**Kick-off: four-axis palletizing robot arm**

Our packaging-line customers stack sacks, cartons and whole layers onto pallets at the ends of their lines. They want a floor-standing robot arm that does this with heavy loads. We plan 400 a year.

**Work**
- Payload 180 kg, gripper included. Reach 3.2 m from the turning axis.
- Loads stay level and are only turned about the vertical.
- Pallets are 1.2 m deep and lie between 1.25 m and 2.45 m from the axis. Over that whole depth the tool face must travel from 0.3 m to 2.7 m above the floor. A plinth of up to 1 m is allowed.
- The arm must be able to turn through a full circle, with a hard limit at each end.
- A 120° swing with full load at full reach takes 2.5 s at most, while the load turns by up to 180°.
- Repeatability ±0.5 mm.
- If power fails, the load stays up.

**Connections**
- Grippers follow ISO 9409-1-160-6-M10. They need air at 6 bar, and 24 V with signals, at the wrist.
- Supply is three-phase 400 V, with a mean draw of 7 kW at most. The control cabinet stands apart and is another project.

**Surroundings**
- Indoors, 0 to 45 °C, cardboard and flour dust, 16 hours a day.

**Transport**
- The arm travels in one piece, folded, at most 2.4 m high and 1.4 t with its lifting gear.
- Customers' trucks have forks 200 mm wide and 70 mm thick, which spread to 1.25 m between centres.

**Cost**
- €28,000 to make, without the cabinet.

Please come back with a layout, the drive sizing and a verdict on each of these points.

**Design reasoning**

**What the load asks of the joints**

The payload weighs 180 × 9.81 = 1,766 N. I split 3,240 mm into 350 mm from the waist axis to the shoulder, a 1,250 mm lower arm, a 1,350 mm forearm and 290 mm from the wrist pivot to the tool axis. The arm never quite straightens, which leaves 3.2 m of reach.

The load must stay level, so the first choice is how. A driven pitch axis would hold 1,766 × 0.29 = 512 N m and put about 20 kg more motor and reducer at the wrist. It would also be a fifth drive to pay for. Two parallelograms in series do the job with rods: one from the column to a triangle at the elbow, the other from the triangle to the wrist. They stay level even with the power off.

The second choice is where the elbow motor sits. At the elbow, a 28 kg motor and a 66 kg reducer would load the shoulder with 94 × 9.81 × 1.25 = 1,150 N m. I put them on the column, opposite the shoulder motor, and drive the forearm's 450 mm tail through an equal crank and a rod. Each drive then sees the payload over one link only: 1,766 × 1.25 = 2,210 N m at the shoulder and 1,766 × 1.35 = 2,380 N m at the elbow. With the arm's own weight I estimate 4,750 and 3,350 N m.

**Drives, and a spring made of gas**

One servo size, 30 N m, serves waist, shoulder and elbow. Through a 192.4:1 cycloidal reducer at 80% it gives 4,600 N m, which the reducer's rating trims to 4,400. That covers the elbow but not the shoulder. A larger shoulder drive would cost more and draw more, so I add a gas-over-oil balancer. At 120 bar on a 50/30 mm cylinder it pulls 1,257 mm² × 12 N/mm² = 15 kN. With the arm at its lowest, 4° above level, its lever is 192 mm, so it carries at least 2,900 N m and leaves the motor under 1,900. On both arm drives the 40 N m brake holds 40 × 192.4 = 7,700 N m, enough even if the gas is lost.

The waist has a 24:104 gear pair ahead of a hollow 35.6:1 reducer, 154:1 in all. At full reach I estimate 3,000 kg m² about the waist. Swinging 120° in 2.5 s at 65°/s means 1.74 rad/s², or 5,200 N m, against a peak of 9,000. The gear teeth are hardened but not ground, which saves money. Their 0.2 mm of play shrinks through the reducer to 0.2 / 130 / 35.6 × 3,200 = 0.14 mm at the tool.

The flange has a 9.5 N m motor and 81:1, about 600 N m. A 1.2 × 0.8 m layer of 180 kg has 31 kg m². Turning it by 180° in 2.5 s at 100°/s takes 2.5 rad/s², or 78 N m.

**Rods that must not lie flat**

A parallelogram loses its grip as it flattens, so the controller keeps the arms between 20° and 160° apart. At 160° the drive rod's lever is 450 × sin 20° = 154 mm. The rod then carries 3,350 / 0.154 = 22 kN standing, and 71 kN at the drive's 11,000 N m peak. The overhung 42CrMo4 pin is worst at its step to 40 mm diameter, 21 mm from the middle of the load: about 240 MPa at that peak, against a yield of some 650. The notch there and its fatigue are still to be worked out. Such pins also bend the rod, so the drive rod and rear rod are thick tube, 48.3 × 12.5 mm, bevelled and welded through the wall.

The front rod has forks that hold their pins on both sides, so it is only pulled or pushed. The wrist's 630 N m, its own weight included, over a lever of at least 147 mm gives 4.3 kN. A light 76.1 × 3 mm tube suffices: it sees 6 MPa, and would buckle only near 200 kN. All rods are bored to length after welding, so weld shrinkage doesn't spoil the parallelograms.

At the elbow, wrist and rod pivots each hub runs on a pair of taper rollers with a spacer ground to their preload. Plain bushes would wear into play over 16-hour days. Single-lip seals are meant to keep the dust out, which the dust test must show. Seats in aluminium are bored 0.07% tight, 0.08 mm on 110 mm. Tolerances take up to 0.04 mm of that and warming to 45 °C another 0.03, so they still grip.

**Castings**

At 400 a year, sand casting suits the links: patterns are affordable, and hollow shapes with seats facing several ways need little welding. Base, waist plate, column, lower arm and crank are ductile iron, where stiffness counts more than weight. Forearm, triangle and wrist housing are A356 aluminium. A carbon-fibre forearm is the alternative. Halving an estimated 35 kg, centred about half a metre from the elbow, frees only 17.5 × 9.81 × 0.5 = 86 N m of 3,350, so the cost aim decides for the casting.

Machined faces carry 3 mm of stock, and pattern-moulded links have draft. Column and wrist housing have shapes that would not draw from a pattern, so their moulds are printed sand. Pins, sleeves and gears are turned; flat steel parts are laser-cut.

**A full circle with a hard stop**

A fixed stop block can't allow a whole turn. Here a pin on the column pushes a swinging lever on the base against one of two buffers, which stops the waist about 185.4° each way; the controller stops at 185°. The pin's rail is clamped by three M16 in slots and slips at 23,000 N m at most, so friction takes up to 4.4 kJ of a crash.

Eight lines rise through a 70 mm bore in the waist. They twist over 530 mm, which is 350° a metre for cable rated at 360°. That is why a tower grips them 580 mm above the foot; gripped at the column's neck they would see over 500° a metre. Power, signals, air and earth for the wrist continue inside both arms, held by a grommet on each side of elbow and wrist.

**Building and moving it**

The waist drive is built on its plate and bolted to the base, then the column goes on. Crank and lower arm drop between the column's cheeks together, and the reducers and motors enter from outside. Each arm motor carries its input gear, so once the arm is propped it can be changed without dismantling the joint. At the shoulder the prop must hold both ways: unladen, the arm weighs in at 4,750 − 2,210 = 2,540 N m, and the balancer's 2,900 would swing it up. So a short steel post comes in the robot's kit. With the lower arm near level, it is screwed to the tool flange and anchored to the floor. Warm and with the arm down, the gas may reach 160 bar and lift with 3,870 N m; the post then holds (3,870 − 2,540) / 1.25 = 1,060 N down. With the gas lost it carries 2,540 / 1.25 = 2,030 N. Balancer, forearm, drive rod, triangle, wrist and levelling rods follow, then harness and grease. Gauge pins that enter both links set each axis's zero.

Four bolted fork pockets, 234 × 109 mm clear and 1,150 mm between centres, lift the folded robot and come off afterwards.

**Against the memo**

- Payload 180 kg: met on static torque, with the balancer. The castings' strength and fatigue, above all at the forearm's tail, must be calculated before release.
- Reach 3.2 m: met, 3,201 mm with the arms 160° apart. Straightening further would flatten the drive linkage. With the tool axis 250 mm from the wrist pivot the arm would miss by 39 mm, so the wrist housing sets it 290 mm out.
- Tool heights: met on an 800 mm plinth. At the worst radius the tool face gets down to 191 mm and up to 2,818 mm. Without a plinth the upper target is missed.
- Level load: met by the linkage. Full circle: met, ±185°. Hard limits: to be tested. At the 128°/s that the motor could give, a crash at full reach would bring about 7.5 kJ, more than the rail takes. So the waist drive has a safe speed limit of 70°/s, just above the swing's 65, which is set before the first run. A crash then brings ½ × 3,000 × 1.22² = 2.2 kJ, and a motor still pushing at its peak adds 9,000 × 0.19 = 1.7 kJ over the rail's 11° of slip. The rail takes both, 3.9 kJ together, only with friction near its highest. With less it runs out of slot, so the slots must be lengthened to suit the lowest friction, and the crash then tested with the motor pushing.
- Swing and load turn: torque is there on paper; to be tested, because motor torque falls off at high speed.
- Repeatability: to be tested. The waist gears' 0.14 mm of play is part of it. The forearm's bearing seats, placed only within 0.18 mm, cost accuracy instead, which calibration must restore.
- Load held without power: met, by brakes on all four motors.
- Gripper: met at the screws, recess, pin hole and rim. The screws would do with a rim of 184 mm, but the standard's is 200, so the tool flange is made that wide. Air, 24 V and signals reach the wrist.
- 400 V: met. Mean draw of 7 kW: to be tested.
- Dust and temperature: to be tested. 16-hour duty: missed by the harness loops at elbow and wrist, bent to a radius of only about 3.3 cable diameters; to be tested for the rest. I treat those lengths as wearing parts. One carries 400 V, so the loops must widen to the usual 7.5 diameters, 75 mm for that cable. At the wrist they lie on a tube of only 50 mm radius in the forearm, so that casting must change too; the room for it has to be worked out.
- Transport: met, 2,134 mm high and an estimated 1,248 kg with pockets; the forks fit.
- Cost: not costed; quotes have to be set against the €28,000 first. The shared motor size, the rods in place of a fifth drive, the cast forearm and the unground teeth serve it.

**Open points**

Not yet in the model that follows:
- the wider cable loops and a forearm with room for them, which hold up its release
- the kit's steel post, due before an arm motor is first changed
- longer slots in the stop rail, due before release

design.py (build123d, millimetres) builds the pieces and their assembly, and ends with product, the parts list, where each made piece names the folder of its shop programs. Its other words: bodies: what moves as one, the first standing still; joins: how the copies of a body hold; joints: a tree, each at 0 in the pose drawn; stops: copies that meet at the end of a range; loops: pins that close a linkage; couples: gears, screws, belts and cables; followers: pushed along until they touch; cables: drawn only; order: each copy with the way it comes from, and how far; show: about six seconds of the product at work; stands: false if it is held, hung or bolted down; mounted: what a wall, door or bench holds; pushed: stays until it is moved on; yearly: how many are made in a year; spec: the ratings, loads, sizes and flows of such a product; drives: what moves each axis; tools: tool points with their payload; tolerances: datums, sizes and fits that matter, by piece. Part 1 of 5:

FILE: design.py
"""Four-axis palletizing robot, 180 kg, 3.2 m: crank-driven elbow, two levelling parallelograms.

Links are drawn with X along the link (or forward), Y to the robot's left, along the pivots, and Z up.
Round pieces are drawn about Z.
"""

import math
from bisect import bisect
from collections import defaultdict, namedtuple
from functools import cache
from itertools import accumulate

from build123d import *


# ---------------------------------------------------------------- axes and links
SHOULDER = (350, 750)  # forward of the waist axis, above the floor
LOWER_ARM, FOREARM = 1250, 1350
WRIST_OUT, WRIST_DOWN = 290, 256
CRANK = 450  # and the forearm's tail
REAR_LEVER, REAR_LEVER_ANGLE = 450, 147
FRONT_LEVER, FRONT_LEVER_ANGLE = 460.5, 38.67
LOWER_ANGLE, FOREARM_ANGLE = 123, -27  # transport pose, up from level forward
# The controller also keeps 20 to 160 degrees between the arms, short of the elbow's buffers.
LOWER_LIMITS, FOREARM_LIMITS = (134, 4), (20, -120)
WAIST_RANGE, FLANGE_RANGE = 185, 350
DRIVE_ROD_Y, FRONT_ROD_Y, REAR_ROD_Y, BALANCER_Y = -150, 190, 312, -10
BALANCER_POST, BALANCER_LEVER = (-335, 780), 195
PAYLOAD = 180

STOCK = 3  # on the machined faces of castings
LEAD = 1  # lead-in chamfers, and those round faced rims
EDGE_BREAK = 0.5  # on plates that are too long for the tumbler
CAST_BEVEL = STOCK + 2  # round a face whose rim the chamfer mill does not follow
PLAY = 0.04  # off pilots and journals
WIDE_PLAY = 0.1  # off the large milled pilots
GRIP = 0.03  # the interference of seats in iron and steel: m6 on shafts, N7 in hubs
WARM_GRIP = 0.0007  # that of seats in aluminium, as a share of the diameter: they stay tight up to 90 C
SLIDE = 0.01  # off the pins under cones and sleeves, which slide on and are clamped: g5
CLAMP_HOLE = 8.5  # holds a casting on the machine's table, and drains it
CLAMP_BOSS = 18  # where the wall slopes, the drill starts and the clamping screw bears on this
PITCH = {3: 0.5, 4: 0.7, 5: 0.8, 6: 1, 8: 1.25, 10: 1.5, 12: 1.75, 16: 2}
CLEAR = {3: 3.4, 4: 4.5, 5: 5.5, 6: 6.6, 8: 9, 10: 11, 12: 13.5, 16: 17.5}
PLUG, PLUG_PITCH, PLUG_LONG = 10, 1, 8  # DIN 906 grease plugs
DRAIN_PLUG, DRAIN_PITCH = 14, 1.5
DOWEL, SMALL_DOWEL = (12, 30), (6, 16)  # a diamond pin clocks each drive flange and leaves the centring to its pilot
MASTER_PIN, MASTER_DEEP = 10, 16  # in the transport pose a gauge pin passes through both links of an axis, and gives its zero
PAD_D, PAD_HIGH, PAD_STUD, PAD_STUD_LONG = 80, 30, 10, 12  # the arm's buffers; crushed by 18, each takes about 1.4 kJ
GROMMET_THICK = 14
CENTRE = ((0, 0),)
UP, DOWN = (Align.CENTER, Align.CENTER, Align.MIN), (Align.CENTER, Align.CENTER, Align.MAX)
UPRIGHT = Plane((0, 0, 0), (0, 0, 1), (0, 1, 0))  # for rows of z, x0, x1, y0, y1


def polar(radius, angle, about=(0, 0)):
    return about[0] + radius * math.cos(math.radians(angle)), about[1] + radius * math.sin(math.radians(angle))


def bolt_circle(d, count, start=0):
    return tuple(polar(d / 2, start + 360 * k / count) for k in range(count))


def warm_grip(d):
    return round(WARM_GRIP * d, 2)


def corners(x, y):
    return (x, y), (-x, y), (-x, -y), (x, -y)


def from_below(points):
    return tuple((x, -y) for x, y in points)


def side(x, y, z, way):
    """A face that looks along +Y or -Y."""
    return Plane((x, y, z), (1, 0, 0), (0, way, 0))


def level(x, y, z, way=1):
    """A face that looks up or down."""
    return Plane((x, y, z), (1, 0, 0), (0, 0, way))


def end(x, y, z, way):
    """A face that looks along +X or -X, with its y up."""
    return Plane((x, y, z), (0, way, 0), (way, 0, 0))


def beside(centre, angle, radius, off, y):
    """A face that looks at a ray from centre (x, z), radius along it and off to its left."""
    x, z = polar(off, angle + 90, polar(radius, angle, centre))
    u, v = polar(off, angle - 90)
    return Plane((x, y, z), (0, 1, 0), (u, 0, v))


def radial(radius, angle, z, about=(0, 0)):
    """A face that looks away from an upright axis."""
    return Plane((*polar(radius, angle, about), z), (0, 0, 1), (*polar(1, angle), 0))


ELBOW = polar(LOWER_ARM, LOWER_ANGLE, SHOULDER)
WRIST = polar(FOREARM, FOREARM_ANGLE, ELBOW)
REAR_TIP = polar(REAR_LEVER, REAR_LEVER_ANGLE)
FRONT_TIP = polar(FRONT_LEVER, FRONT_LEVER_ANGLE)
ANCHOR = polar(REAR_LEVER, REAR_LEVER_ANGLE, SHOULDER)


# ---------------------------------------------------------------- shapes
def loft_section(x, y0, y1, z0, z1, n, mid, slope):
    """The outline across X at x. n: 2 an ellipse, 6 nearly square. Both halves lean in from mid by slope, the draft."""
    y, half, halves = (y0 + y1) / 2, (y1 - y0) / 2, []
    for high in (z1 - mid, z0 - mid):
        lean = slope * abs(high)
        turns = [k * math.pi / 400 for k in range(401)]
        rise = [abs(math.sin(t)) ** (2 / n) if 0 < k < 400 else 0 for k, t in enumerate(turns)]
        fine = [Vector(x, y + (half - lean * r) * math.copysign(abs(math.cos(t)) ** (2 / n), math.cos(t)), mid + high * r) for t, r in zip(turns, rise)]
        run = [0, *accumulate((b - a).length for a, b in zip(fine, fine[1:]))]
        spots = [(bisect(run, s := run[-1] * k / 12) - 1, s) for k in range(1, 12)]
        points = [fine[0], *(fine[i] + (fine[i + 1] - fine[i]) * ((s - run[i]) / (run[i + 1] - run[i])) for i, s in spots), fine[-1]]
        ways = [Vector(0, -lean, way * high).normalized() * (run[-1] / 12) for way in (1, -1)]
        halves.append(Edge.make_spline(points, ways, parameters=list(range(13)), scale=False))
    return Wire(halves)


def even(rows, count):
    """Rows at even steps, on curves that pass through the given ones and never overshoot them."""
    steps = [math.hypot(b[0] - a[0], max(abs(v - u) for u, v in zip(a[1:5], b[1:5]))) for a, b in zip(rows, rows[1:])]
    rates = [[(v - u) / h for u, v in zip(a, b)] for a, b, h in zip(rows, rows[1:], steps)]
    slopes = [rates[0], *([2 * p * q / (p + q) if p * q > 0 else 0 for p, q in zip(a, b)] for a, b in zip(rates, rates[1:])), rates[-1]]
    out = []
    for i in range(count):
        s, k = i * sum(steps) / (count - 1), 0
        while k < len(steps) - 1 and s > steps[k]:
            s, k = s - steps[k], k + 1
        t, h = s / steps[k], steps[k]
        out.append([(1 + 2 * t) * (1 - t) ** 2 * a + t * (1 - t) ** 2 * h * p + t * t * (3 - 2 * t) * b + t * t * (t - 1) * h * q
                    for a, b, p, q in zip(rows[k], rows[k + 1], slopes[k], slopes[k + 1])])
    return out


def body(rows, wall=0, draft=1.5, at=Plane.XY, sections=16):
    """A smooth solid through rows (x, y0, y1, z0, z1, n), drafted from z = 0; with wall, the room inside it."""
    laid = []
    for k, row in enumerate(rows):
        a, b = rows[max(k - 1, 0)], rows[min(k + 1, len(rows) - 1)]
        sizes = [row[i] + wall * math.hypot(1, (b[i] - a[i]) / (b[0] - a[0])) * (1 if i % 2 else -1) for i in range(1, 5)]
        past = bool(wall) * ((k == len(rows) - 1) - (k == 0))
        laid.append((row[0] + past, *sizes, row[5], 0 if draft else (row[3] + row[4]) / 2))
    return Solid.make_loft([at * loft_section(*row, math.tan(math.radians(draft))) for row in even(laid, sections)])


class Outline(BaseSketchObject):
    """A polygon whose corners are (x, y), or (x, y, radius) where they are round."""

    def __init__(self, points, mode=Mode.ADD):
        shape = Face(Wire.make_polygon([p[:2] for p in points]))
        for x, y, radius in (p for p in points if len(p) == 3):
            shape = shape.fillet_2d(radius, [shape.vertices().sort_by_distance((x, y, 0))[0]])
        super().__init__(shape, mode=mode)


def revolved(profile):
    """A solid about Z from corners (r, z)."""
    with BuildPart() as part:
        with BuildSketch(Plane.XZ):
            Outline(profile)
        revolve(axis=Axis.Z)
    return part.part


def drafted(radius, y, parting):
    return radius - (0 if parting is None else 0.035 * abs(y - parting))


def drum(radius, centre, y0, y1, edge=0, parting=None):
    """A barrel along Y about centre (x, z), with round edges; with parting, drafted both ways from that y."""
    rim = [(drafted(radius, y, parting), y, edge)[:3 if edge else 2] for y in (y0, y1)]
    crown = [] if parting is None else [(radius, parting)]
    return Plane((centre[0], 0, centre[1]), (0, 0, 1), (0, 1, 0)) * revolved([(0, y0), rim[0], *crown, rim[1], (0, y1)])


def bevelled_drum(radius, centre, y0, y1, edge):
    return side(centre[0], 0, centre[1], 1) * revolved([(0, y0), (radius - edge, y0), (radius, y0 + edge), (radius, y1 - edge), (radius - edge, y1), (0, y1)])


def web(profile, y0, y1, edge=0):
    """A side profile (x, z) between two values of y, with round edges."""
    with BuildPart() as part:
        with BuildSketch(Plane.XZ.offset(-max(y0, y1))):
            Outline(profile)
        extrude(amount=abs(y1 - y0))
        if edge:
            fillet(part.faces().filter_by(Axis.Y).edges(), edge)
    return part.part


def blend(casting, shape, radius):
    """Adds a shape to the casting being built, with a fillet where they meet."""
    add(shape)
    fillet(casting.edges(Select.NEW), radius)


def oval(x0, x1, half0, half1):
    """The corners of a long window that narrows from half0 to half1."""
    return (x0, -half0, 0.9 * half0), (x1, -half1, 0.9 * half1), (x1, half1, 0.9 * half1), (x0, half0, 0.9 * half0)


# ---------------------------------------------------------------- machined features
Seat = namedtuple("Seat", "plane cuts")  # a face, looking out of the metal, and what is cut from it
Faced = namedtuple("Faced", "d at inner stock", defaults=(CENTRE, 0, STOCK))  # a round pad, milled flat
Flat = namedtuple("Flat", "long wide at", defaults=(CENTRE,))  # a square one
Spigot = namedtuple("Spigot", "d high around inner at", defaults=(0, CENTRE))  # a pilot, with the face cleared around it
Bore = namedtuple("Bore", "d deep at cored fit", defaults=(CENTRE, True, True))
Broken = namedtuple("Broken", "d at", defaults=(CENTRE,))  # a chamfer round the rim of a face
Sunk = namedtuple("Sunk", "d deep at")  # a counterbore
Drilled = namedtuple("Drilled", "d deep at pointed", defaults=(False,))  # pointed: it ends in the drill's cone
Reamed = namedtuple("Reamed", "d deep at pointed", defaults=(True,))
Tapped = namedtuple("Tapped", "d deep at pitch", defaults=(None,))


def tap_drill(cut):
    """Diameter and depth of the hole under a thread."""
    pitch = cut.pitch or PITCH[cut.d]
    return round(cut.d - pitch, 1), cut.deep + math.ceil(2 * pitch)


def cutter(cut):
    """The metal that one feature takes from a face at z = 0."""
    over = (cut.stock if isinstance(cut, Faced) else STOCK) + 0.5
    if isinstance(cut, Flat):
        with BuildPart() as room:
            with BuildSketch():
                RectangleRounded(cut.long, cut.wide, 10)
            extrude(amount=over)
        return room.part
    r = cut.d / 2
    if isinstance(cut, Faced):
        return revolved([(cut.inner / 2, 0), (r, 0), (r, over), (cut.inner / 2, over)])
    if isinstance(cut, Broken):
        return revolved([(r - LEAD - over, over), (r + LEAD, -2 * LEAD), (r + 3 * LEAD + over, over)])
    if isinstance(cut, Spigot):
        top, inner, outer = cut.high, cut.inner / 2, cut.around / 2
        return revolved([(inner, top), (r - LEAD, top), (r, top - LEAD), (r, 0), (outer, 0), (outer, top + over), (inner, top + over)])
    if isinstance(cut, Tapped):
        core, deep = tap_drill(cut)
        return revolved([(0, 0), (r, 0), (r, -cut.deep), (core / 2, -cut.deep), (core / 2, -deep), (0, -deep)])
    mouth = [(r + LEAD, 0), (r, -LEAD)] if isinstance(cut, Bore) and cut.fit else [(r, 0)]
    point = 0.3 * cut.d * getattr(cut, "pointed", False)
    return revolved([(0, 0), *mouth, (r, -cut.deep), (0, -cut.deep - point)])


def cutters(*seats):
    return [seat.plane.location * Pos(x, y) * shape for seat in seats for cut in seat.cuts for shape in [cutter(cut)] for x, y in cut.at]


Turned = namedtuple("Turned", "outside bore z", defaults=((), 0))  # steps (diameter, length), upward from z


def contour(steps, z, inside=False):
    """The corners (r, z) along steps, with a chamfer on each edge that stands proud."""
    way, points = -1 if inside else 1, []
    for k, (d, long) in enumerate(steps):
        below, above = [not 0 <= i < len(steps) or way * (d - steps[i][0]) >= 4 for i in (k - 1, k + 1)]
        points += [(d / 2 - way * LEAD, z), (d / 2, z + LEAD)] if below else [(d / 2, z)]
        z += long
        points += [(d / 2, z - LEAD), (d / 2 - way * LEAD, z)] if above else [(d / 2, z)]
    return points


def half_section(sizes):
    outside = contour(sizes.outside, sizes.z)
    return outside + (contour(sizes.bore, sizes.z, True)[::-1] or [(0, outside[-1][1]), (0, sizes.z)])


# ---------------------------------------------------------------- sizes of the bought drives and bearings
Motor = namedtuple("Motor", "side long cap cap_long flange pilot circle screw shaft shaft_long key journal bearing sockets")
MAIN_MOTOR = Motor(side=180, long=235, cap=104, cap_long=42, flange=18, pilot=114.3, circle=200, screw=12,
                   shaft=32, shaft_long=58, key=10, journal=40, bearing=(80, 18), sockets=(-32, 32))
WRIST_MOTOR = Motor(side=130, long=170, cap=116, cap_long=36, flange=10, pilot=110, circle=145, screw=8,
                    shaft=22, shaft_long=40, key=6, journal=25, bearing=(52, 15), sockets=(24, 24))
MOTOR_PILOT, MOTOR_SHOULDER, KEY_HIGH, KEYWAY_HIGH = 3.5, 6, 3, 3.3
PILOT_BORE, PILOT_CORD, O_RING_CORD = 5, 2, 3  # an O-ring lies under each motor's pilot, and round each reducer's


def between_cranks(d, *angles):
    return tuple(polar(d / 2, pillar + a) for pillar in (60, 180, 300) for a in angles)


# z runs from the output face; stack: where the spur gears, the two discs and the hold flange begin
Reducer = namedtuple("Reducer", "ratio carrier long case case_z groove flange flange_z case_screw case_holes out_screw out_holes stack race crank_at sun pin neck neck_room dowel dowel_at")
WAIST_REDUCER = Reducer(ratio=35.6, carrier=320, long=114, case=400, case_z=(8, 110), groove=100, flange=456, flange_z=(50, 90),
                        case_screw=12, case_holes=bolt_circle(430, 24, 210)[:14] + bolt_circle(430, 24, 120)[:3], out_screw=16, out_holes=between_cranks(270, -21, -7, 7, 21),
                        stack=(33, 46, 66, 86), race=22, crank_at=100, sun=104, pin=10, neck=100, neck_room=125, dowel=DOWEL, dowel_at=(135, 0))
ARM_REDUCER = Reducer(ratio=192.4, carrier=250, long=130, case=328, case_z=(12, 124), groove=53, flange=376, flange_z=(63, 93),
                      case_screw=12, case_holes=bolt_circle(354, 24), out_screw=16, out_holes=between_cranks(200, -22.5, -7.5, 7.5, 22.5),
                      stack=(33, 48, 71, 94), race=22, crank_at=61, sun=21, pin=10, neck=50, neck_room=72, dowel=DOWEL, dowel_at=(100, 0))
WRIST_REDUCER = Reducer(ratio=81, carrier=120, long=74, case=160, case_z=(6, 70), groove=45, flange=190, flange_z=(17, 35),
                        case_screw=8, case_holes=bolt_circle(176, 16), out_screw=8, out_holes=between_cranks(84, -45, -15, 15, 45),
                        stack=(21, 29, 41, 53), race=12, crank_at=30, sun=20, pin=5, neck=35, neck_room=47, dowel=SMALL_DOWEL, dowel_at=(52, 0))
OUTPUT_PILOT, OUTPUT_PILOT_HIGH, CARRIER_SUNK = 100, 5, 17  # arm reducers: twelve M16 at 125 kN, steel on steel, hold 22000 N m by friction
OUTPUT_RINGS = {"inner": 174, "outer": 229}  # O-rings in the output face keep the grease that comes down the bolts
WAIST_DRAIN, DRAIN_WAY, DRAIN_RING = (142, 118), 8, 14  # radius and angle of the port in the waist carrier's floor
RING_PINS = 40

Ring = namedtuple("Ring", "bore od wide")
CRANK_BEARING, GEAR_BEARING = Ring(200, 250, 24), Ring(100, 125, 13)  # pressed on by their inner rings; the outer ones float, H7
SLEEVE_BEARING, SLEEVE_BEARING_Z = Ring(110, 140, 16), 96  # 61822, on a shoulder in the waist carrier: the centre gear's lower bearing, which takes its weight
EYE_BEARING = Ring(30, 62, 25)  # sealed spherical rollers 22206, in the balancer's eyes
TUBE_SEAL, ARM_INPUT_SEAL, WRIST_INPUT_SEAL = Ring(80, 100, 10), Ring(50, 72, 8), Ring(35, 52, 7)
RAIL_WASHER, GASKET_STOP, SPRING_WASHER, SEALING_WASHER = Ring(17, 30, 3), Ring(6.4, 12, 1.6), Ring(6.1, 11.8, 1.6), Ring(4.3, 9, 0.8)
LUG_PALM, LUG_BARREL, LUG_LONG = Ring(6.4, 10, 1.7), Ring(3.8, 5.5, 8), 18  # earth terminals

# A pivot: a flanged pin fixed in one link; two taper rollers, a spacer and two lip seals in each closed hub; a sleeve, a lock nut and a cap.
# The nut clamps cones, spacers and sleeves solid against the pin's shoulder; each spacer is ground to the preload of its own pair.
PivotSize = namedtuple("PivotSize", "name bearing journal seat flange flange_thick screw keeper pitch nut cup seal spacer", defaults=(None,) * 3)
MAIN_SEAL, ROD_SEAL = Ring(80, 110, 10), Ring(50, 68, 7)
MAIN = PivotSize("Main", bearing=Ring(60, 110, 23.75), cup=19, seal=MAIN_SEAL, journal=MAIN_SEAL.bore, seat=35, spacer=72,  # 30212, KM12
                 flange=116, flange_thick=10, screw=(8, 25), keeper=bolt_circle(98, 6), pitch=2, nut=Ring(60, 80, 11))
ROD = PivotSize("Rod", bearing=Ring(40, 68, 19), cup=14.5, seal=ROD_SEAL, journal=ROD_SEAL.bore, seat=27, spacer=48,  # 32008, KM8
                flange=78, flange_thick=8, screw=(6, 20), keeper=bolt_circle(64, 4, 45), pitch=1.5, nut=Ring(40, 58, 9))
# A balancer's eye has one sealed bearing; its pin's journal and its sleeve lie in the two lugs.
LUG = PivotSize("Balancer", bearing=EYE_BEARING, journal=36, seat=EYE_BEARING.wide,  # 22206, KM6
                flange=62, flange_thick=8, screw=(6, 20), keeper=bolt_circle(50, 3), pitch=1.5, nut=Ring(30, 45, 7))
BALANCER_GAP, BALANCER_HALF, COLLAR_HALF = 30, 55, 29
EYE_R, EYE_WIDE, GAP = 46, 58, 3
DRIVE_BOSS, LEVEL_BOSS = 110, 92
FORK_HALF, LEVER_EYE = 66, 82
FOREARM_HALF, ELBOW_HALF, WRIST_HALF = 78, 132, 118
TRIANGLE_HUB = (140, 252)
RELIEF = 4
CONE_FRONT = 1  # a cone's small face stands back from its cup's

# hubs: (from, to), measured from the face under the pin's flange; ear: how tight the first sleeve is pressed into a fork's far ear
Pivot = namedtuple("Pivot", "size hubs nut_at ear", defaults=(0,))
DRIVE_PIVOT = Pivot(ROD, ((DRIVE_BOSS + GAP, DRIVE_BOSS + GAP + EYE_WIDE),), DRIVE_BOSS + EYE_WIDE + 2 * GAP)
LEVEL_PIVOT = Pivot(ROD, ((LEVEL_BOSS + GAP, LEVEL_BOSS + GAP + EYE_WIDE),), LEVEL_BOSS + EYE_WIDE + 2 * GAP)
FORK_PIVOT = Pivot(ROD, ((FORK_HALF - LEVER_EYE / 2, FORK_HALF + LEVER_EYE / 2),), 2 * FORK_HALF + 2, GRIP)
BALANCER_PIVOT = Pivot(LUG, ((BALANCER_HALF - COLLAR_HALF, BALANCER_HALF + COLLAR_HALF),), 2 * BALANCER_HALF + 2, -PLAY / 2)  # its sleeve slides, so the nut does not bend the lugs
WRIST_PIVOT = Pivot(MAIN, ((WRIST_HALF - FOREARM_HALF, WRIST_HALF + FOREARM_HALF),), 2 * WRIST_HALF + 2, warm_grip(MAIN.journal))
ELBOW_PIVOT = Pivot(MAIN, ((ELBOW_HALF - FOREARM_HALF, ELBOW_HALF + FOREARM_HALF), tuple(ELBOW_HALF + y for y in TRIANGLE_HUB)),
                    ELBOW_HALF + TRIANGLE_HUB[1] + GAP, GRIP)


def hub_seats(size, radius, centre, y0, y1, steel=False):
    """Both faces of a hub of aluminium or steel, each bored for a bearing and its seal."""
    od = size.bearing.od
    cuts = Faced(2 * radius + 4, inner=od - 20), Bore(od - (GRIP if steel else warm_grip(od)), size.seat)
    return [Seat(side(centre[0], y, centre[1], way), cuts) for y, way in ((y0, -1), (y1, 1))]


def hub_core(size, centre, y0, y1):
    """The cored hole through a hub, which leaves the shoulder between its bearings."""
    return drum(size.bearing.od / 2 - STOCK - 1, centre, y0 - 30, y1 + 30)


def pin_seats(size, radius, centre, y_flange, y_far):
    """A boss or fork that holds a pin: bored in line, and tapped for the flange."""
    way, face = math.copysign(1, y_flange - y_far), Faced(2 * radius + 4, inner=size.journal - 12)
    return [Seat(side(centre[0], y_flange, centre[1], way), (face, Bore(size.journal, abs(y_far - y_flange) + 0.4), Tapped(size.screw[0], size.screw[1] - size.flange_thick + 3, size.keeper))),
            Seat(side(centre[0], y_far, centre[1], -way), (face,))]


def with_rims(seats, radius, parting=None):
    """The faces of a boss, each with its rim broken."""
    return [seat._replace(cuts=(*seat.cuts, Broken(round(2 * drafted(radius, seat.plane.origin.Y, parting))))) for seat in seats]


def clamp_boss(face, high):
    return face * revolved([(0, 0), (CLAMP_BOSS / 2, 0, 1.5), (CLAMP_BOSS / 2 + 1, -high, 1.5), (0, -high)])


def pin_core(size, centre, y0, y1):
    return drum(size.journal / 2 - STOCK, centre, min(y0, y1) - 30, max(y0, y1) + 30)


def motor_cuts(motor, tapped):
    return Bore(motor.pilot, PILOT_BORE, cored=False), Tapped(motor.screw, tapped, bolt_circle(motor.circle, 4, 45))


def dowel_seat(face, size, at):
    d, long = size
    return Seat(face, (Reamed(d, long / 2, (at,)),))


def master_seat(face, deep=MASTER_DEEP, d=MASTER_PIN):
    return Seat(face, (Reamed(d, deep, CENTRE),))


def pad_seat(face):
    return Seat(face, (Tapped(PAD_STUD, PAD_STUD_LONG + 3, CENTRE),))


def earth_seat(face):
    """A spot that is kept free of paint and tapped for an earth screw"""
    return Seat(face, (Tapped(6, 11, CENTRE),))


def earth_boss(seat):
    return seat.plane * revolved([(0, 0), (11, 0), (14, -18), (0, -18)])


# ---------------------------------------------------------------- base
FOOT_QUARTER = ((360, 205, 25), (385, 235, 25), (385, 350, 35), (170, 350, 60), (130, 364, 60))
FOOT_Z, FOOT_TOP, PAD_TOP, ANCHOR_PAD = 4, 38, 42, 54
BASE_TOP, BASE_PILOT = 150, 480
BASE_DRUM = ((0, 20), (312, 20), (310, 44), (296, 52, 14), (290, BASE_TOP + STOCK - CAST_BEVEL), (290 - CAST_BEVEL, BASE_TOP + STOCK), (0, BASE_TOP + STOCK))
BASE_ROOM = ((0, -40), (276, -40), (278, FOOT_Z), (275, 112, 12), (BASE_PILOT / 2 - STOCK, 112), (BASE_PILOT / 2 - STOCK, 190), (0, 190))
BASE_RIB_ANGLES = (33, 147, 213, 327)
ANCHOR_HOLES = (*corners(350, 290), *corners(120, 326))  # M24
BASE_PINS, BASE_CLAMPS = ((0, 338), (0, -338)), ((335, 120), (335, -120), (-262, 228), (-262, -228))
POCKET_PADS, POCKET_PAD, POCKET_SCREWS = corners(250, 303), (130, 78), ((42, 0), (-42, 0))
HUTCH_REAR, HUTCH_FRONT, HUTCH_HALF, HUTCH_TOP = -430, -296, 138, 258  # the connector box
PASSAGE_Z = (22, 110)  # the harness's way into the drum
HUTCH_ROOM = ((-470, 56), (-410, 56), (-410, PASSAGE_Z[0], 10), (-250, PASSAGE_Z[0]), (-250, PASSAGE_Z[1]), (-314, PASSAGE_Z[1], 15),
              (-316, 218, 12), (-408, 218, 10), (-408, 200), (-470, 200))
HUTCH_MOUTH = (200, 144)
CONNECTOR_FACE = end(HUTCH_REAR, 0, 128, -1)
CONNECTOR_SCREWS = (*corners(111, 84), (111, 0), (-111, 0), (0, 84), (0, -84))
STOP_R, STOP_ARM, STOP_SWING, STOP_FINGER, STOP_BUSH, STOP_SEAT = 322, 80, 40, 22, 36, 24  # the trailing lever that ends the waist's travel
STOP_FACE = level(-STOP_R - STOP_ARM, 0, HUTCH_TOP)
STOP_REACH = 106
BUFFER_BORE, BUFFER_D, BUFFER_LONG = 35, 64, 20
BUFFERS = tuple(polar((STOP_FINGER + BUFFER_D) / 2, way * (STOP_SWING + 90), polar(STOP_ARM, way * STOP_SWING)) for way in (1, -1))
STOP_POSTS = (*CENTRE, *BUFFERS)
RING_CIRCLE, RING_COUNT = 530, 32
RING_SCREWS, RING_DOWEL = bolt_circle(RING_CIRCLE, RING_COUNT), polar(RING_CIRCLE / 2, 180 / RING_COUNT)
WAIST_MASTER = (-336, 118)
BASE_UNDERSIDE = Seat(level(0, 0, 0, -1), (Faced(72, ANCHOR_HOLES),))
BASE_PADS = Seat(level(0, 0, PAD_TOP), (Faced(ANCHOR_PAD + 4, ANCHOR_HOLES), Broken(ANCHOR_PAD - 1, ANCHOR_HOLES), Flat(POCKET_PAD[0] + 4, POCKET_PAD[1] + 4, POCKET_PADS),
                                        Tapped(16, 28, [(x + u, y) for x, y in POCKET_PADS for u, _ in POCKET_SCREWS])))
BASE_ANCHORS = Seat(level(0, 0, PAD_TOP), (Drilled(26, PAD_TOP + 1, ANCHOR_HOLES),))
BASE_RING = Seat(level(0, 0, BASE_TOP), (Faced(583, inner=BASE_PILOT - 12), Bore(BASE_PILOT, 10), Tapped(12, 26, RING_SCREWS)))
BASE_STOP = Seat(STOP_FACE, (Flat(140, 2 * HUTCH_HALF + 4, ((36, 0),)), Bore(STOP_BUSH, STOP_SEAT, STOP_POSTS, cored=False), Tapped(12, STOP_SEAT + 20, STOP_POSTS)))
BASE_EARTH = earth_seat(end(-325, -33, 170, -1))
BASE_DATUMS = (dowel_seat(BASE_RING.plane, DOWEL, RING_DOWEL), master_seat(level(*WAIST_MASTER, HUTCH_TOP)))
BASE_JIG = (Seat(level(0, 0, FOOT_TOP), (Drilled(CLAMP_HOLE, FOOT_TOP, BASE_CLAMPS), Reamed(25, FOOT_TOP, BASE_PINS))),
            Seat(CONNECTOR_FACE, (Tapped(6, 16, CONNECTOR_SCREWS),)))


def base_skin():
    half = [*FOOT_QUARTER, *((-x, y, r) for x, y, r in FOOT_QUARTER[::-1])]
    with BuildPart() as base:
        with BuildSketch(Plane.XY.offset(FOOT_Z)):
            Outline([*half, *((x, -y, r) for x, y, r in half[::-1])])
        extrude(amount=FOOT_TOP - FOOT_Z, taper=3)
        fillet(base.edges().group_by(Axis.Z)[-1], 5)
        add(revolved(BASE_DRUM))
        for angle in BASE_RIB_ANGLES:
            for z, reach, wide in ((30, 395, 36), (138, 290, 26)):
                with BuildSketch(Plane.XY.rotated((0, 0, angle)).offset(z)):
                    Outline(((270, -wide / 2), (reach, -wide / 2, 11), (reach, wide / 2, 11), (270, wide / 2)))
            loft()
        for rear, front, wide, top in ((HUTCH_REAR - 8, HUTCH_FRONT, HUTCH_HALF, HUTCH_TOP + STOCK), (-330, -230, HUTCH_HALF - 14, 128)):
            with BuildSketch(Plane.XY.offset(FOOT_Z)):
                with Locations(((rear + front) / 2, 0)):
                    RectangleRounded(front - rear, 2 * wide, 16)
            extrude(amount=top - FOOT_Z, taper=1.5)
        chamfer(base.edges().group_by(Axis.Z)[-1], CAST_BEVEL)
        brow = HUTCH_TOP + STOCK - CAST_BEVEL  # the connector's face stands upright
        add(web(((HUTCH_REAR - 40, 0), (HUTCH_REAR, 0), (HUTCH_REAR, brow), (HUTCH_REAR + 10, brow + 10), (HUTCH_REAR - 40, brow + 10)), -200, 200), mode=Mode.SUBTRACT)
        with BuildSketch(Plane.XY.offset(FOOT_TOP - 6)):
            with Locations(*ANCHOR_HOLES):
                Circle(ANCHOR_PAD / 2)
            with Locations(*POCKET_PADS):
                RectangleRounded(*POCKET_PAD, 10)
        extrude(amount=PAD_TOP + STOCK - FOOT_TOP + 6, taper=3)
        with Locations(*((x, y, -STOCK) for x, y in ANCHOR_HOLES)):
            Cone(31, 32, FOOT_Z + STOCK, align=UP)
    return base.part


def base_room():
    with BuildPart() as room:
        add(revolved(BASE_ROOM))
        add(web(HUTCH_ROOM, -HUTCH_MOUTH[0] / 2, HUTCH_MOUTH[0] / 2))
        add(earth_boss(BASE_EARTH), mode=Mode.SUBTRACT)
    return room.part


def make_base():
    with BuildPart() as base:
        add(base_skin())
        add(base_room(), mode=Mode.SUBTRACT)
        add(cutters(BASE_UNDERSIDE, BASE_PADS, BASE_ANCHORS, BASE_RING, BASE_STOP, BASE_EARTH, *BASE_DATUMS, *BASE_JIG), mode=Mode.SUBTRACT)
    return base.part


# ---------------------------------------------------------------- waist plate: z = 0 lies on the base
PLATE_R, PLATE_THICK, PLATE_SEAT, PLATE_UNDER, PLATE_RECESS, PLATE_SPIGOT = 285, 28, 26, -4, 4, 6
PLATE_PARTING, PLATE_WEB = 4, 24
PLATE_SECTION = ((36, PLATE_PARTING), (37, PLATE_UNDER - STOCK), (165, PLATE_UNDER - STOCK), (176, 0, 6), (216, 0, 6), (222, -PLATE_SPIGOT - STOCK),
                 (243, -PLATE_SPIGOT - STOCK), (244, -STOCK), (PLATE_R - 0.3, -STOCK), (PLATE_R, PLATE_PARTING), (PLATE_R - 1, PLATE_THICK + STOCK), (250, PLATE_THICK + STOCK),
                 (240, PLATE_WEB, 6), (182, PLATE_WEB, 6), (174, PLATE_SEAT + PLATE_RECESS + STOCK), (157, PLATE_SEAT + PLATE_RECESS + STOCK),
                 (156, PLATE_SEAT + STOCK), (37, PLATE_SEAT + STOCK))
TUBE_SCREWS, PLATE_CLAMPS = bolt_circle(100, 4, 45), bolt_circle(392, 8)
PLATE_BELOW = (Seat(level(0, 0, 0, -1), (Spigot(BASE_PILOT - WIDE_PLAY, PLATE_SPIGOT, 2 * PLATE_R + 4, 432),)),
               Seat(level(0, 0, PLATE_UNDER, -1), (Faced(346, inner=66), Tapped(6, 15, TUBE_SCREWS))))
PLATE_ABOVE = (Seat(level(0, 0, PLATE_THICK), (Faced(2 * PLATE_R + 4, inner=486), Broken(2 * PLATE_R - 2))),
               Seat(level(0, 0, PLATE_SEAT + PLATE_RECESS), (Faced(360, inner=306), Bore(WAIST_REDUCER.carrier, PLATE_RECESS, cored=False))),
               Seat(level(0, 0, PLATE_SEAT), (Bore(TUBE_SEAL.bore, PLATE_SEAT - PLATE_UNDER + 1),)))
PLATE_BOLTS = (Seat(level(0, 0, PLATE_SEAT), (Drilled(CLEAR[16], PLATE_SEAT - PLATE_UNDER + 1, WAIST_REDUCER.out_holes),)),
               Seat(level(0, 0, PLATE_THICK), (Drilled(CLEAR[12], PLATE_THICK + 1, RING_SCREWS),)))
PLATE_DOWELS = (dowel_seat(level(0, 0, PLATE_SEAT), DOWEL, WAIST_REDUCER.dowel_at), dowel_seat(level(*RING_DOWEL, 0, -1), DOWEL, (0, 0)))
# Grease that goes in at the column's dome comes out here, under the reducer
PLATE_DRAIN = (Seat(radial(PLATE_R, WAIST_DRAIN[1], PLATE_WEB / 2), (Drilled(DRAIN_PLUG - DRAIN_PITCH, PLATE_R - WAIST_DRAIN[0] + 2, CENTRE, True), Tapped(DRAIN_PLUG, 13, CENTRE, DRAIN_PITCH))),
               Seat(level(*polar(*WAIST_DRAIN), PLATE_SEAT), (Drilled(DRAIN_WAY, PLATE_SEAT - PLATE_WEB / 2, CENTRE),)))
PLATE_JIG = (Seat(level(0, 0, PLATE_WEB), (Drilled(CLAMP_HOLE, PLATE_WEB + 1, PLATE_CLAMPS),)),)


def make_waist_plate():
    with BuildPart() as plate:
        with BuildSketch(Plane.XZ):
            Outline(PLATE_SECTION)
        revolve(axis=Axis.Z)
        add(cutters(*PLATE_BELOW, *PLATE_ABOVE, *PLATE_BOLTS, *PLATE_DOWELS, *PLATE_DRAIN, *PLATE_JIG), mode=Mode.SUBTRACT)
    return plate.part


# ---------------------------------------------------------------- column: drawn at its height above the floor
WAIST_OUTPUT = BASE_TOP + PLATE_SEAT
COLUMN_FOOT = WAIST_OUTPUT + WAIST_REDUCER.flange_z[1]
SKIRT, DECK, GEAR_ROOF, DOME, MOTOR_SEAT, NECK_TOP = 308, 326, 342, 362, 372, 395
COLUMN_WALL, RAIL_SEAT = 16, 253
FOOT_R, SKIRT_R, NECK_R = 238, 298, 62
BOWL = ((356, -280, 278, -280, 280, 2), (410, -306, 300, -286, 286, 2.2), (465, -335, 340, -294, 294, 2.6),
        (540, -365, 425, -306, 306, 3.6), (600, -370, 462, -310, 310, 4.5), (790, -370, 480, -311, 311, 5))
BOWL_RIM = ((-450, 465), (5, 465, 70), (65, 625, 200), (160, 770), (350, 750), (600, 640), (600, 900), (-450, 900))
THROAT = 582
DECK_SECTION = ((0, COLUMN_FOOT - STOCK), (FOOT_R, COLUMN_FOOT - STOCK), (240, SKIRT + 1), (RAIL_SEAT, SKIRT + 1), (RAIL_SEAT + 3, SKIRT - STOCK), (SKIRT_R, SKIRT - STOCK),
                (297, 340, 10), (276, 365), (256, 357), (255, DECK + 2), (253, DECK), (171, DECK), (168, DECK + 3), (163, DOME - 8),
                (155, DOME), (66, DOME), (63, DOME + 3), (NECK_R, NECK_TOP + STOCK), (0, NECK_TOP + STOCK))
GEAR_ROOM = ((0, 240), (197, 240), (197, 295), (194, 298), (148, 298), (145, 301), (143, GEAR_ROOF - 1), (138, GEAR_ROOF + 4), (78, GEAR_ROOF + 4), (74, GEAR_ROOF - STOCK),
             (47, GEAR_ROOF - STOCK), (47, 420), (0, 420))
MODULE, PINION_TEETH, GEAR_TEETH, BACKLASH = 2.5, 24, 104, 0.1
GEAR_CENTRES = MODULE * (PINION_TEETH + GEAR_TEETH) / 2
CHEEK_R, CHEEK_IN, CHEEK_OUT, CHEEK_PILOT, CHEEK_ROOM = 215, 180, 318, 390, 381
OUTPUT_Y = 172  # both reducers' output faces
CHEEK_SEAT = OUTPUT_Y + ARM_REDUCER.flange_z[0]
CHEEK_SCREWS = bolt_circle(408, 12, 15)
COVER_SPIGOT = 6
CHEEK_WEB, CHEEK_WEB_Y = ((150, 315), (150, 700), (440, 700), (440, 315)), (190, 206)
ANCHOR_Y = (REAR_ROD_Y - EYE_WIDE / 2 - GAP - LEVEL_BOSS, REAR_ROD_Y - EYE_WIDE / 2 - GAP)
ANCHOR_SIDE = ((44, 552, 26), (200, 552, 26), (200, 780, 60), (ANCHOR[0] + 27, ANCHOR[1] + 24, 24), (ANCHOR[0] - 41, ANCHOR[1] - 4, 24), (20, 740, 300))
ANCHOR_THICK, ANCHOR_LEAN = 62, 3.5
POST_SIDE = ((-272, 322), (-388, 485, 140), (-370, BALANCER_POST[1]), (-300, BALANCER_POST[1]), (-275, 500, 400))
POST_HALF = (92, 50)  # at its foot and its head
GUSSET, GUSSET_AT, GUSSET_ANGLE = ((0, 350), (215, 350), (215, 375), (0, 680)), (-325, 42), 48  # two brace the post against the bowl's foot
POST_CHANNEL = ((-262, 400), (-360, 520, 60), (-362, 722, 10), (-410, 735), (-410, 850), (-262, 850))
LUG_R, LUG_Y = 40, (BALANCER_Y - BALANCER_HALF, BALANCER_Y + BALANCER_HALF)
PEG_AT, PEG_D, OVERRUN = 262, 80, 1  # the shoulder's stop: a peg cast on the lower arm meets a buffer at each end
STOP_LUG, STOP_LUG_Y = ((190, 0), (PEG_AT + 46, 0, 5), (PEG_AT + 46, 26, 12), (150, 78)), (CHEEK_IN + 2, CHEEK_IN + 90)
SHOULDER_STOPS = tuple((limit + way * OVERRUN, way) for limit, way in zip(LOWER_LIMITS, (1, -1)))
SHOULDER_PADS = tuple(beside(SHOULDER, angle, PEG_AT, way * (PEG_D / 2 + PAD_HIGH), sum(STOP_LUG_Y) / 2) for angle, way in SHOULDER_STOPS)
CRANK_PAD = beside(SHOULDER, FOREARM_LIMITS[0] + OVERRUN + 180, CRANK, EYE_R + PAD_HIGH, -275)  # ends the forearm's rise
CRANK_PEDESTAL = ((0, 0), (PAD_D / 2, 0), (PAD_D / 2, -18, 10), (16, -92, 8), (0, -92))
MASTER_R, MASTER_ANGLE, MASTER_BOSS, MASTER_LUG_Y, MASTER_BOSS_Y = 240, 157, 16, (-208, -248), (STOP_LUG_Y[0], 278)  # shoulder and elbow are mastered from outside the cheeks
ARM_MASTER, WAIST_LUG_Z = polar(MASTER_R, MASTER_ANGLE, SHOULDER), (SKIRT + 2, SKIRT + 30)
BOX_FACE = side(-55, -CHEEK_OUT, 440, -1)
BOX_SCREWS, BOX_ENTRY, BOX_GROMMET = ((65, -5), (-65, -5), (-65, -85), (65, -85)), (0, -60), 56
SIDE_ENTRY, SIDE_GROMMET, SIDE_BOSS = (105, 512), 58, 40  # a motor's plug, 46 across, passes the cored hole behind the grommet
COLUMN_CLAMPS = tuple(polar(247, a) for a in (0, 35, 135, 225, 270, 325))
BOWL_BOSSES = ((-160, 272, 440), (-160, 257, 400), (80, 277, 385), (105, 287, 440))
BOWL_BOSS_HIGH = 36  # through the wall, flat at both ends
COLUMN_SIDE_CLAMPS = (*((x, z) for x, _, z in BOWL_BOSSES), (128, 680))
STANDS, STAND_PAD = ((SHOULDER[0], 250), (SHOULDER[0], -250)), SHOULDER[1] + CHEEK_R + 1  # cast-on feet for the first set-up, milled off
STAND_HIGH = ANCHOR[1] + EYE_R - STAND_PAD
DOME_PLUGS = ((80, 80), (80, -80))


def balancer_seat(centre):
    return Seat(side(centre[0], BALANCER_Y + BALANCER_HALF, centre[1], 1), (Reamed(LUG.journal, 2 * BALANCER_HALF + 1, CENTRE), Tapped(LUG.screw[0], 15, LUG.keeper)))


def cheek_seats(way):
    x, z = SHOULDER
    return [Seat(side(x, way * CHEEK_OUT, z, way), (Faced(2 * CHEEK_R + 4, inner=CHEEK_ROOM - 6), Bore(CHEEK_PILOT, COVER_SPIGOT + 0.8 * O_RING_CORD), Tapped(8, 16, CHEEK_SCREWS))),
            Seat(side(x, way * CHEEK_SEAT, z, way), (Faced(ARM_REDUCER.flange + 2, inner=ARM_REDUCER.case - 12), Bore(ARM_REDUCER.case, CHEEK_SEAT - CHEEK_IN + 1),
                                                     Tapped(12, 24, ARM_REDUCER.case_holes))),
            Seat(side(SIDE_ENTRY[0], way * CHEEK_OUT, SIDE_ENTRY[1], way), (Faced(2 * SIDE_BOSS + 6), Broken(2 * SIDE_BOSS), Bore(SIDE_GROMMET, 16, fit=False)))]


# The stop rail is a friction brake. Three M16 at 70 kN hold it up to 23000 N m; in a crash it slides in its slots and takes 4.4 kJ
RAIL_R, RAIL_ANGLES, RAIL_THICK = (246, 300), (-30, 62), 25
SLOT_R, SLOT_ANGLES, SLOT_WIDE, RAIL_SLIP = 270, (-14, 16, 46), 18, 11
RAIL_SCREWS = tuple(polar(SLOT_R, a) for a in SLOT_ANGLES)
COLUMN_BELOW = (Seat(level(0, 0, COLUMN_FOOT, -1), (Faced(2 * FOOT_R + 4, inner=388), Broken(2 * FOOT_R), Bore(WAIST_REDUCER.case, 23), Drilled(CLEAR[12], DECK - COLUMN_FOOT + 1, from_below(WAIST_REDUCER.case_holes)))),
                Seat(level(0, 0, SKIRT, -1), (Faced(2 * RAIL_R[1] + 2, inner=2 * RAIL_SEAT), Broken(2 * SKIRT_R), Tapped(16, 26, from_below(RAIL_SCREWS)))),
                Seat(level(0, 0, GEAR_ROOF, -1), (Faced(158, inner=88), Bore(GEAR_BEARING.od + PLAY / 2, GEAR_BEARING.wide + 0.5, cored=False))))
COLUMN_SPOT = 4
COLUMN_ABOVE = (Seat(level(0, 0, NECK_TOP), (Faced(2 * NECK_R + 6, inner=88), Broken(2 * NECK_R), Bore(TUBE_SEAL.od, 34))),
                Seat(level(-GEAR_CENTRES, 0, MOTOR_SEAT), (Flat(182, 182), *motor_cuts(MAIN_MOTOR, 20))),
                Seat(level(0, 0, DECK), (Sunk(20, COLUMN_SPOT, WAIST_REDUCER.case_holes),)))
COLUMN_STANDS = Seat(level(0, 0, STAND_PAD), (Faced(62, STANDS, 22, STAND_HIGH),))
COLUMN_BOX = Seat(BOX_FACE, (Faced(32, BOX_SCREWS), Faced(82, (BOX_ENTRY,)), Bore(BOX_GROMMET, 16, (BOX_ENTRY,), fit=False), Tapped(6, 19, BOX_SCREWS)))
COLUMN_ANCHOR = with_rims(pin_seats(ROD, EYE_R, ANCHOR, *ANCHOR_Y), EYE_R)
COLUMN_EARTH = earth_seat(level(186, 40, DECK))
COLUMN_STOPS = tuple(pad_seat(face) for face in (*SHOULDER_PADS, CRANK_PAD))
COLUMN_DATUMS = (master_seat(level(*WAIST_MASTER, WAIST_LUG_Z[1]), WAIST_LUG_Z[1] - WAIST_LUG_Z[0] + 1),
                 *(master_seat(side(ARM_MASTER[0], outer, ARM_MASTER[1], way), abs(outer - inner) + 1) for way, (inner, outer) in ((1, MASTER_BOSS_Y), (-1, MASTER_LUG_Y))))
COLUMN_JIG = (Seat(level(0, 0, DECK), (Drilled(CLAMP_HOLE, 24, COLUMN_CLAMPS),)),
              Seat(level(0, 0, DOME), (Tapped(PLUG, 19, DOME_PLUGS, PLUG_PITCH),)),
              *(Seat(side(0, way * 312, 0, way), (Drilled(CLAMP_HOLE, 95, [(x, -way * z) for x, z in COLUMN_SIDE_CLAMPS]),)) for way in (1, -1)))


def master_lug(root, hole):
    """The corners of a lug along X, from its root to round its hole."""
    return (root, -28), (hole + MASTER_BOSS, -13, 12), (hole + MASTER_BOSS, 13, 12), (root, 28)


def balancer_post():
    (foot, head), low, high = POST_HALF, POST_SIDE[0][1] - 1, BALANCER_POST[1] + 1
    with BuildPart() as post:
        with BuildSketch(end(0, BALANCER_Y, 0, 1)):
            Outline(((-foot, low), (foot, low), (head, high), (-head, high)))
        extrude(amount=-400)
        add(web(POST_SIDE, -200, 200), mode=Mode.INTERSECT)
        flanks = post.faces().sort_by(Axis.Y)
        chamfer([edge for face in (flanks[0], flanks[-1]) for edge in face.edges().sort_by(Axis.Z)[:-1]], 9)
    return post.part


@cache
def column_casting():
    with BuildPart() as column:
        outside, within, inside = (body(BOWL, wall, 0, UPRIGHT, 10) for wall in (0, COLUMN_WALL / 2, COLUMN_WALL))
        add(outside)
        add(inside, mode=Mode.SUBTRACT)
        add(web(BOWL_RIM, -400, 400), mode=Mode.SUBTRACT)
        chamfer(column.edges(Select.NEW), 3)
        with Locations((450, 0, THROAT)):
            Box(300, 2 * CHEEK_IN + 16, 300, align=UP, mode=Mode.SUBTRACT)
        add([web(CHEEK_WEB, way * CHEEK_WEB_Y[0], way * CHEEK_WEB_Y[1]) & within for way in (1, -1)])
        add(revolved(DECK_SECTION))
        with BuildSketch(level(-GEAR_CENTRES, 0, DECK - 5)):
            RectangleRounded(MAIN_MOTOR.side, MAIN_MOTOR.side, 14)
        extrude(amount=MOTOR_SEAT + STOCK - DECK + 5)
        add([clamp_boss(side(x, way * y, z, way), BOWL_BOSS_HIGH) for x, y, z in BOWL_BOSSES for way in (1, -1)])
        add([bevelled_drum(CHEEK_R, SHOULDER, *sorted((way * CHEEK_IN, way * (CHEEK_OUT + STOCK))), STOCK + LEAD) for way in (1, -1)])
        # the rear rod's anchor, and the post that the balancer pulls on
        y = sum(ANCHOR_Y) / 2
        add(web(ANCHOR_SIDE, y - ANCHOR_THICK / 2, y + ANCHOR_THICK / 2, 20).rotate(Axis((0, y, ANCHOR[1]), (1, 0, 0)), ANCHOR_LEAN))
        blend(column, drum(EYE_R, ANCHOR, ANCHOR_Y[0] - STOCK, ANCHOR_Y[1] + STOCK, 4), 5)
        add([balancer_post(), bevelled_drum(LUG_R, BALANCER_POST, *LUG_Y, 3)])
        gusset = web(GUSSET, -COLUMN_WALL / 2, COLUMN_WALL / 2, 5)
        add([(Pos(GUSSET_AT[0], way * GUSSET_AT[1]) * Rot(0, 0, way * GUSSET_ANGLE) * gusset) & within for way in (1, -1)])
        add(web(POST_CHANNEL, BALANCER_Y - BALANCER_GAP, BALANCER_Y + BALANCER_GAP), mode=Mode.SUBTRACT)
        # seats for the buffers, and lugs for the mastering pin
        shoulder = Pos(SHOULDER[0], 0, SHOULDER[1])
        for angle, way in SHOULDER_STOPS:
            add(shoulder * Rot(0, -angle, 0) * web([(x, way * (PEG_D / 2 + PAD_HIGH + z), *r) for x, z, *r in STOP_LUG], *STOP_LUG_Y, 4))
        add([CRANK_PAD * revolved(CRANK_PEDESTAL), shoulder * Rot(0, -MASTER_ANGLE, 0) * web(master_lug(CHEEK_R - 10, MASTER_R), *MASTER_LUG_Y, 2)])
        add(drum(MASTER_BOSS, ARM_MASTER, STOP_LUG_Y[1] - 10, MASTER_BOSS_Y[1]))
        with BuildSketch(Plane((0, 0, WAIST_LUG_Z[0]), (*WAIST_MASTER, 0), (0, 0, 1))):
            Outline(master_lug(285, math.hypot(*WAIST_MASTER)))
        lug = extrude(amount=WAIST_LUG_Z[1] - WAIST_LUG_Z[0], mode=Mode.PRIVATE).solid()
        add(lug.chamfer(2, None, lug.faces().filter_by(Axis.Z).edges()))
        with Locations(*((x, y, STAND_PAD - 6) for x, y in STANDS)):
            add(revolved([(12, 0), (30, 0), (30, STAND_HIGH + 6), (12, STAND_HIGH + 6)]))
        # bosses for the board box and the cable entries
        with Locations(BOX_FACE.offset(STOCK)):
            for at, radius, deep in (*((p, 15, 42 if p[0] > 0 else 62) for p in BOX_SCREWS), (BOX_ENTRY, 38, 58)):
                with Locations(at):
                    Cylinder(radius, deep, align=DOWN)
            with Locations(BOX_ENTRY):
                Cylinder(BOX_GROMMET / 2 - STOCK, 90, align=DOWN, mode=Mode.SUBTRACT)
        add([drum(SIDE_BOSS, SIDE_ENTRY, way * 284, way * (CHEEK_OUT + STOCK)) for way in (1, -1)])
        for way in (1, -1):
            add([drum(SIDE_GROMMET / 2 - STOCK, SIDE_ENTRY, way * 230, way * 340), drum(ARM_REDUCER.case / 2 - STOCK, SHOULDER, way * 170, way * 330),
                 drum(CHEEK_ROOM / 2, SHOULDER, way * (CHEEK_SEAT + STOCK), way * 340)], mode=Mode.SUBTRACT)
        add([revolved(GEAR_ROOM), pin_core(ROD, ANCHOR, *ANCHOR_Y)], mode=Mode.SUBTRACT)
        with Locations((-GEAR_CENTRES, 0, 280)):
            Cylinder(36, 120, align=UP, mode=Mode.SUBTRACT)
        # two bosses keep the motor's screw holes out of the gear room
        with Locations(*((x - GEAR_CENTRES, y, GEAR_ROOF - STOCK) for x, y in bolt_circle(MAIN_MOTOR.circle, 4, 45) if x > 0)):
            Cone(12, 15, 10, align=UP)
    return column.part


def make_column():
    with BuildPart() as column:
        add(column_casting())
        add(cutters(*COLUMN_BELOW, COLUMN_STANDS, *COLUMN_ABOVE, *cheek_seats(1), *cheek_seats(-1), COLUMN_BOX, *COLUMN_ANCHOR,
                    balancer_seat(BALANCER_POST), COLUMN_EARTH, *COLUMN_STOPS, *COLUMN_DATUMS, *COLUMN_JIG), mode=Mode.SUBTRACT)
    return column.part


# ---------------------------------------------------------------- motor plate: z = 0 lies on the cheek
COVER_THICK, COVER_HIGH, COVER_PARTING = 12, 27, 2
COVER_PAD, COVER_STEP = 254, 386  # diameters of the motor's face, and of the step inside the screws

COVER_SECTION = ((32, COVER_PARTING), (33, -10), (118, -10), (128, 1, 6), (174, 1, 4), (178, -COVER_SPIGOT - STOCK), (198, -COVER_SPIGOT - STOCK), (199, -STOCK), (CHEEK_R - 0.3, -STOCK),
                 (CHEEK_R, COVER_PARTING), (CHEEK_R - 1, COVER_THICK + STOCK, 4), (130, COVER_THICK + STOCK, 8), (126, COVER_HIGH + STOCK), (33, COVER_HIGH + STOCK))
COVER_PLUGS = bolt_circle(304, 4, 45)
COVER_BELOW = (Seat(level(0, 0, 0, -1), (Spigot(CHEEK_PILOT - WIDE_PLAY, COVER_SPIGOT, 2 * CHEEK_R + 4, 348), Broken(2 * CHEEK_R))),)
COVER_ABOVE = (Seat(level(0, 0, COVER_HIGH), (Faced(260, inner=60), Broken(COVER_PAD), *motor_cuts(MAIN_MOTOR, 26))),
               Seat(level(0, 0, COVER_HIGH - PILOT_BORE), (Bore(ARM_INPUT_SEAL.od, 16),)),
               Seat(level(0, 0, COVER_THICK), (Faced(2 * CHEEK_R + 4, inner=COVER_STEP), Broken(2 * CHEEK_R - 2), Drilled(CLEAR[8], COVER_THICK + 1, CHEEK_SCREWS))),
               Seat(level(0, 0, COVER_THICK + STOCK), (Broken(COVER_STEP),)))
COVER_JIG = (Seat(level(0, 0, COVER_THICK + STOCK), (Tapped(PLUG, 17, COVER_PLUGS, PLUG_PITCH),)),)


def make_motor_plate():
    with BuildPart() as plate:
        with BuildSketch(Plane.XZ):
            Outline(COVER_SECTION)
        revolve(axis=Axis.Z)
        add(cutters(*COVER_BELOW, *COVER_ABOVE, *COVER_JIG), mode=Mode.SUBTRACT)
    return plate.part


# ---------------------------------------------------------------- lower arm: the shoulder at the origin, +Z its back
ARM_ROWS = ((0, -114, 162, -148, 148, 5), (170, -114, 160, -146, 148, 5), (340, -109, 134, -128, 135, 4.5), (560, -104, 110, -106, 112, 4.5),
            (780, -114, 114, -85, 88, 5), (950, -119, 119, -76, 78, 5.5), (1160, -120, 120, -71, 71, 5.5), (LOWER_ARM, -120, 120, -69, 69, 5.5))
ARM_WALL, HUB_R, HUB_ROOM, HUB_FLOOR, IDLE_Y, EAR_R = 12, 160, 140, 30, -122, 78
HUB_SLOT = ((-200, -260), (125, -260), (125, 260), (-200, 260))
ARM_LUG = ((-75, 120), (-LUG_R + 8, BALANCER_LEVER + LUG_R - 4, 34), (LUG_R - 8, BALANCER_LEVER + LUG_R - 4, 34), (75, 120))
ARM_BULKHEAD = (767, 785)  # a wall closes the box at the root of the fork, whose ears are solid there
RAMP_WALL, RAMP_LONG = 20, (266, 100)  # each elbow buffer stands on a ramp that leaves the forearm room to crush it
EAR_POCKET, EAR_POCKET_HALF = oval(960, 1160, 24, 38), 104
PEG_Y, PEG_RIB, PEG_RIB_Y = (110, STOP_LUG_Y[1] - 6), 20, 68  # a rib inside the box backs the peg
ARM_WINDOW = oval(400, 690, 52, 36)
ARM_GROMMET, ARM_GROMMET_X = 58, 146
ARM_EXIT = end(ARM_BULKHEAD[1] - GROMMET_THICK, 0, 0, 1)
ARM_BUFFERS = (beside((LOWER_ARM, 0), 200, 590, -104, 0), beside((LOWER_ARM, 0), 160, 425, 78, -40))  # for the forearm's belly and for its tail
LOWER_MASTER = polar(MASTER_R, MASTER_ANGLE - LOWER_ANGLE)
ARM_CLAMPS = ((350, 60), (350, -60), (730, 30), (730, -30), (1080, 48), (1080, -48))
ARM_DRIVE = Seat(side(0, OUTPUT_Y, 0, 1), (Spigot(OUTPUT_PILOT - PLAY, OUTPUT_PILOT_HIGH, 142), Faced(2 * HUB_R + 2, inner=136),
                                           Faced(2 * MASTER_BOSS + 4, from_below([LOWER_MASTER])), Tapped(16, HUB_FLOOR + 4, ARM_REDUCER.out_holes)))
ARM_DATUMS = (dowel_seat(ARM_DRIVE.plane, DOWEL, ARM_REDUCER.dowel_at), master_seat(side(LOWER_MASTER[0], OUTPUT_Y, LOWER_MASTER[1], 1)))
ARM_PEG = Seat(side(PEG_AT, PEG_Y[1], 0, 1), (Faced(PEG_D + 4),))
ARM_IDLE = Seat(side(0, IDLE_Y, 0, -1), (Faced(2 * HUB_R + 2, inner=CRANK_BEARING.od - 12), Bore(CRANK_BEARING.od + PLAY / 2, CRANK_BEARING.wide + 1)))
ARM_SEATS = (ARM_DRIVE, ARM_PEG, ARM_IDLE, *pin_seats(MAIN, EAR_R, (LOWER_ARM, 0), -ELBOW_HALF, ELBOW_HALF), balancer_seat((0, BALANCER_LEVER)))
ARM_EARTH = earth_seat(end(ARM_BULKHEAD[1], -46, 24, 1))
ARM_JIG = (*(Seat(side(0, way * 140, 0, way), (Drilled(CLAMP_HOLE, 60, ARM_CLAMPS),)) for way in (1, -1)),
           *(pad_seat(face) for face in ARM_BUFFERS))


def peg_boss():
    return drum(PEG_D / 2, (PEG_AT, 0), PEG_Y[0], PEG_Y[1] + STOCK, 6)


@cache
def lower_arm_skin():
    with BuildPart() as arm:
        add(body(ARM_ROWS))
        blend(arm, drum(HUB_R, (0, 0), IDLE_Y - STOCK, OUTPUT_Y + STOCK, 4), 6)
        blend(arm, drum(EAR_R, (LOWER_ARM, 0), -ELBOW_HALF - STOCK, ELBOW_HALF + STOCK, 6), 8)
        add([drum(OUTPUT_PILOT / 2 + STOCK, (0, 0), 0, OUTPUT_Y + OUTPUT_PILOT_HIGH + STOCK), drum(MASTER_BOSS, LOWER_MASTER, 60, OUTPUT_Y + STOCK)])
        blend(arm, peg_boss(), 10)
        add(web(ARM_LUG, *LUG_Y, 5))
        with Locations(ARM_BUFFERS[0]):
            Cone(PAD_D / 2 + 20, PAD_D / 2 + 2, 40, align=DOWN)
    return arm.part
